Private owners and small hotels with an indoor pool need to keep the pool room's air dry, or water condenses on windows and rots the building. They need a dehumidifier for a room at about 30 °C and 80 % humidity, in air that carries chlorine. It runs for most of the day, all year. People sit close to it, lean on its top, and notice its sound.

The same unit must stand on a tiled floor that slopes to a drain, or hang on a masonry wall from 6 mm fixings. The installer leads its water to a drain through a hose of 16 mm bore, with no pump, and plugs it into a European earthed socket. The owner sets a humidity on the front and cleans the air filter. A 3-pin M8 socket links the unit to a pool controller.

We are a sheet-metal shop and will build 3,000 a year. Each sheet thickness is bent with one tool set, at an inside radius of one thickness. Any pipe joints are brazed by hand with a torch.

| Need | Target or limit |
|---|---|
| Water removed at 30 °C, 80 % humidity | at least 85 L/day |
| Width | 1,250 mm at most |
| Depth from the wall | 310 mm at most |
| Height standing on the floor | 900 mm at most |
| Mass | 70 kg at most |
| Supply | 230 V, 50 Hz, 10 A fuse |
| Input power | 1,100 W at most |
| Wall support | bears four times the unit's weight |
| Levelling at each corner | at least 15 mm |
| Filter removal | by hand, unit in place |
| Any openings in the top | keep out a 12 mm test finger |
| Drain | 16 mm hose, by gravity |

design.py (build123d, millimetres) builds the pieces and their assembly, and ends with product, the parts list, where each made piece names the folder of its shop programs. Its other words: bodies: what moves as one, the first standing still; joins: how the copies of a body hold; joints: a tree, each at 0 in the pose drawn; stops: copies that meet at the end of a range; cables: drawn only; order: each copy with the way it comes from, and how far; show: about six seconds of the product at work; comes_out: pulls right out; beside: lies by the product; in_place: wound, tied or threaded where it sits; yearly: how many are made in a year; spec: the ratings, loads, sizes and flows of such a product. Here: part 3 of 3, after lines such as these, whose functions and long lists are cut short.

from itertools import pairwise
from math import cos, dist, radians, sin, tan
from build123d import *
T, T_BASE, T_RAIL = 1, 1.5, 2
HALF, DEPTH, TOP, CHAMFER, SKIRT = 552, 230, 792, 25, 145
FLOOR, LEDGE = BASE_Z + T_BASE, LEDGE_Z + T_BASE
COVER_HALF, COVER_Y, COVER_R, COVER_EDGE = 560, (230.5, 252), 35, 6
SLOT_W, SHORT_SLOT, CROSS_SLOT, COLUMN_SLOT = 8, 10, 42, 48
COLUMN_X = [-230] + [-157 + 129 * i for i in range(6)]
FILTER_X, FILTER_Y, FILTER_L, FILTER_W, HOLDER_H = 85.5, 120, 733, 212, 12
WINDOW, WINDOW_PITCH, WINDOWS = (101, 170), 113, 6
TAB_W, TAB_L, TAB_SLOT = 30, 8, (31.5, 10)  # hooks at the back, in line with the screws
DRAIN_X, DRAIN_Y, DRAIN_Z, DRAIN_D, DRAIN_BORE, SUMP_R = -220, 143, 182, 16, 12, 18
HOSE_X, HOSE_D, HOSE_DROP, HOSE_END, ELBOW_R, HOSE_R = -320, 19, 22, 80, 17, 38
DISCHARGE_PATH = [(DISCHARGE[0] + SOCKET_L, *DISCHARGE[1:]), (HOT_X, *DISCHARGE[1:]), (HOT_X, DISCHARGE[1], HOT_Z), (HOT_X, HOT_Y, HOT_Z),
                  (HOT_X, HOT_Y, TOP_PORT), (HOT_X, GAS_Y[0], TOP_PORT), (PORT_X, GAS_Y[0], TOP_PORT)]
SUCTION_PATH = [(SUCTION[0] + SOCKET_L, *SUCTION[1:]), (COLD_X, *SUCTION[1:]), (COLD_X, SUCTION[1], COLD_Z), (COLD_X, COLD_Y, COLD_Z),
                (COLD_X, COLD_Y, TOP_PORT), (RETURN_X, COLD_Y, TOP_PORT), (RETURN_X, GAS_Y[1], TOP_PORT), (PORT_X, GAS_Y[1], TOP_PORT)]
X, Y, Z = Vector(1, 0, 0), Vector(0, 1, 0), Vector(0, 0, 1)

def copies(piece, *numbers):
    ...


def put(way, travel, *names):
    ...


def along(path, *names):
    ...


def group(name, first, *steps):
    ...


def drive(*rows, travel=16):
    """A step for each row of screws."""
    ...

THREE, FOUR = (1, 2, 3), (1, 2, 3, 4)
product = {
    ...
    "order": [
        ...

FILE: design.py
        group("blower", ["Fan motor-1", "Fan motor shaft-1", *copies("Motor ring", 1, 2)],
              put(-X, 200, "Motor bracket-1"), put(X, 200, "Motor bracket-2"), put(-X, 150, "@scroll 1"), put(X, 150, "@scroll 2"),
              put(-X, 120, "@wheel 1"), put(X, 120, "@wheel 2"), put(-X, 100, "@scroll 0"), put(X, 100, "@scroll 3"), *drive("lugs", travel=120)),

        group("fan deck", ["Fan deck-1"], put(-Z, 30, "@blower"), *drive("blower"), put(Z, 20, *copies("Grille bar", 1, 2)), *drive("bars")),

        put(Z, 290, "@fan deck"), *drive("fan deck top", "fan deck right"),
        group("front", ["Front panel-1"], put(-Y, 10, "Control box-1"),
              put(-Y, 15, *copies("Standoff", *FOUR), *copies("Earth stud", *THREE)), put(-Z, 10, *copies("Grommet", *FOUR)),
              put(Y, 70, "Control board-1", "Power supply-1", "Terminal block-1", *copies("Earth tag", *THREE)),
              put(Y, 15, *copies("Earth washer", *THREE)), put(Y, 15, *copies("Earth nut", *THREE)),
              put(Y, 15, *copies("Board screw", *FOUR)), put(-Y, 10, *copies("Supply screw", 1, 2)), *drive("terminal")),
        put(Y, 80, "@front"), *drive("front"), put(Y, 20, "Cleat-1"), *drive("cleat"),
        group("hood", ["Top panel-1"], put(-Z, 30, "Left panel-1"), put(X, 30, "Right panel-1"), *drive("seam left", "seam right"),
              put(-X, 20, "Signal socket-1"), put(X, 15, "Socket nut-1")),
        put(Z, 690, "@hood"), *drive("hood", "side left", "side right"),
        group("back", ["Rear panel-1"], put(-Y, 10, "Hanging rail-1"), put(Y, 15, *copies("Clinch nut", *THREE)),
              put(-Y, 10, *copies("Wall spacer", *THREE)), put(-Y, 30, *copies("Machine screw", *THREE))),
        put(-Y, 30, "@back"), *drive("rear"),
        group("lid", ["Box lid-1"], put(-Y, 15, *copies("Standoff", 5, 6, 7, 8), "Grommet-7", "Lid gasket-1"), put(Y, 15, "Display-1"),
              put(Y, 15, *copies("Board screw", 5, 6, 7, 8))),
        put(Y, 20, "@lid"), put(Y, 20, "Service hatch-1"), *drive("lid", "hatch"),  # once all leads are plugged in, the socket's too
        group("cover", ["Front cover-1"], put(-Y, 25, "Cleat-2"), put(-Y, 25, "Display seal-1")), along([[0, 0, 12], [0, 40, 0]], "@cover"), *drive("cover"),
        group("filter", ["Filter frame-1"], put(-Z, 10, "Filter mesh-1"), put(-Z, 15, "Filter holder-1")), along([[0, TAB_L - T, 0], [0, 0, -20]], "@filter"),
        put(-Z, 20, *copies("Thumb screw", 1, 2)), put(Z, 30, "Wall bracket-1"),
    ],

    "show": [{"move": {f"level {n}": 1800 for n in FOUR}, "seconds": 1}, {"move": {f"level {n}": 0 for n in FOUR}, "seconds": 1},
             {"light": True, "seconds": 0.5}, {"move": {"fan": 2880}, "seconds": 4, "steady": True}],
    "spec": {"size": [2 * COVER_HALF, None, TOP], "volts": 230, "watts": 990,
             "flows": [
                 {"of": "air", "bar": 0.001, "in": [FILTER_X + WINDOW_PITCH / 2, FILTER_Y, FLOOR + 10], "out": [COLUMN_X[2], DEPTH / 2, TOP - 10], "bore": SLOT_W - 2},
                 {"of": "water", "bar": 0.01, "in": [DRAIN_X, DRAIN_Y, DRAIN_Z - 6], "out": [HOSE_X, DRAIN_Y, FLOOR], "bore": 10},
                 {"of": "refrigerant R32", "bar": 42, "in": list(DISCHARGE_PATH[0]), "out": list(SUCTION_PATH[0]), "bore": 1.5}],
             "loads": [{"on": "Hanging rail-1", "newtons": 2700, "way": [0, 0, 1]},
                       {"in": "Discharge pipe-1", "bar": 42}]},
}
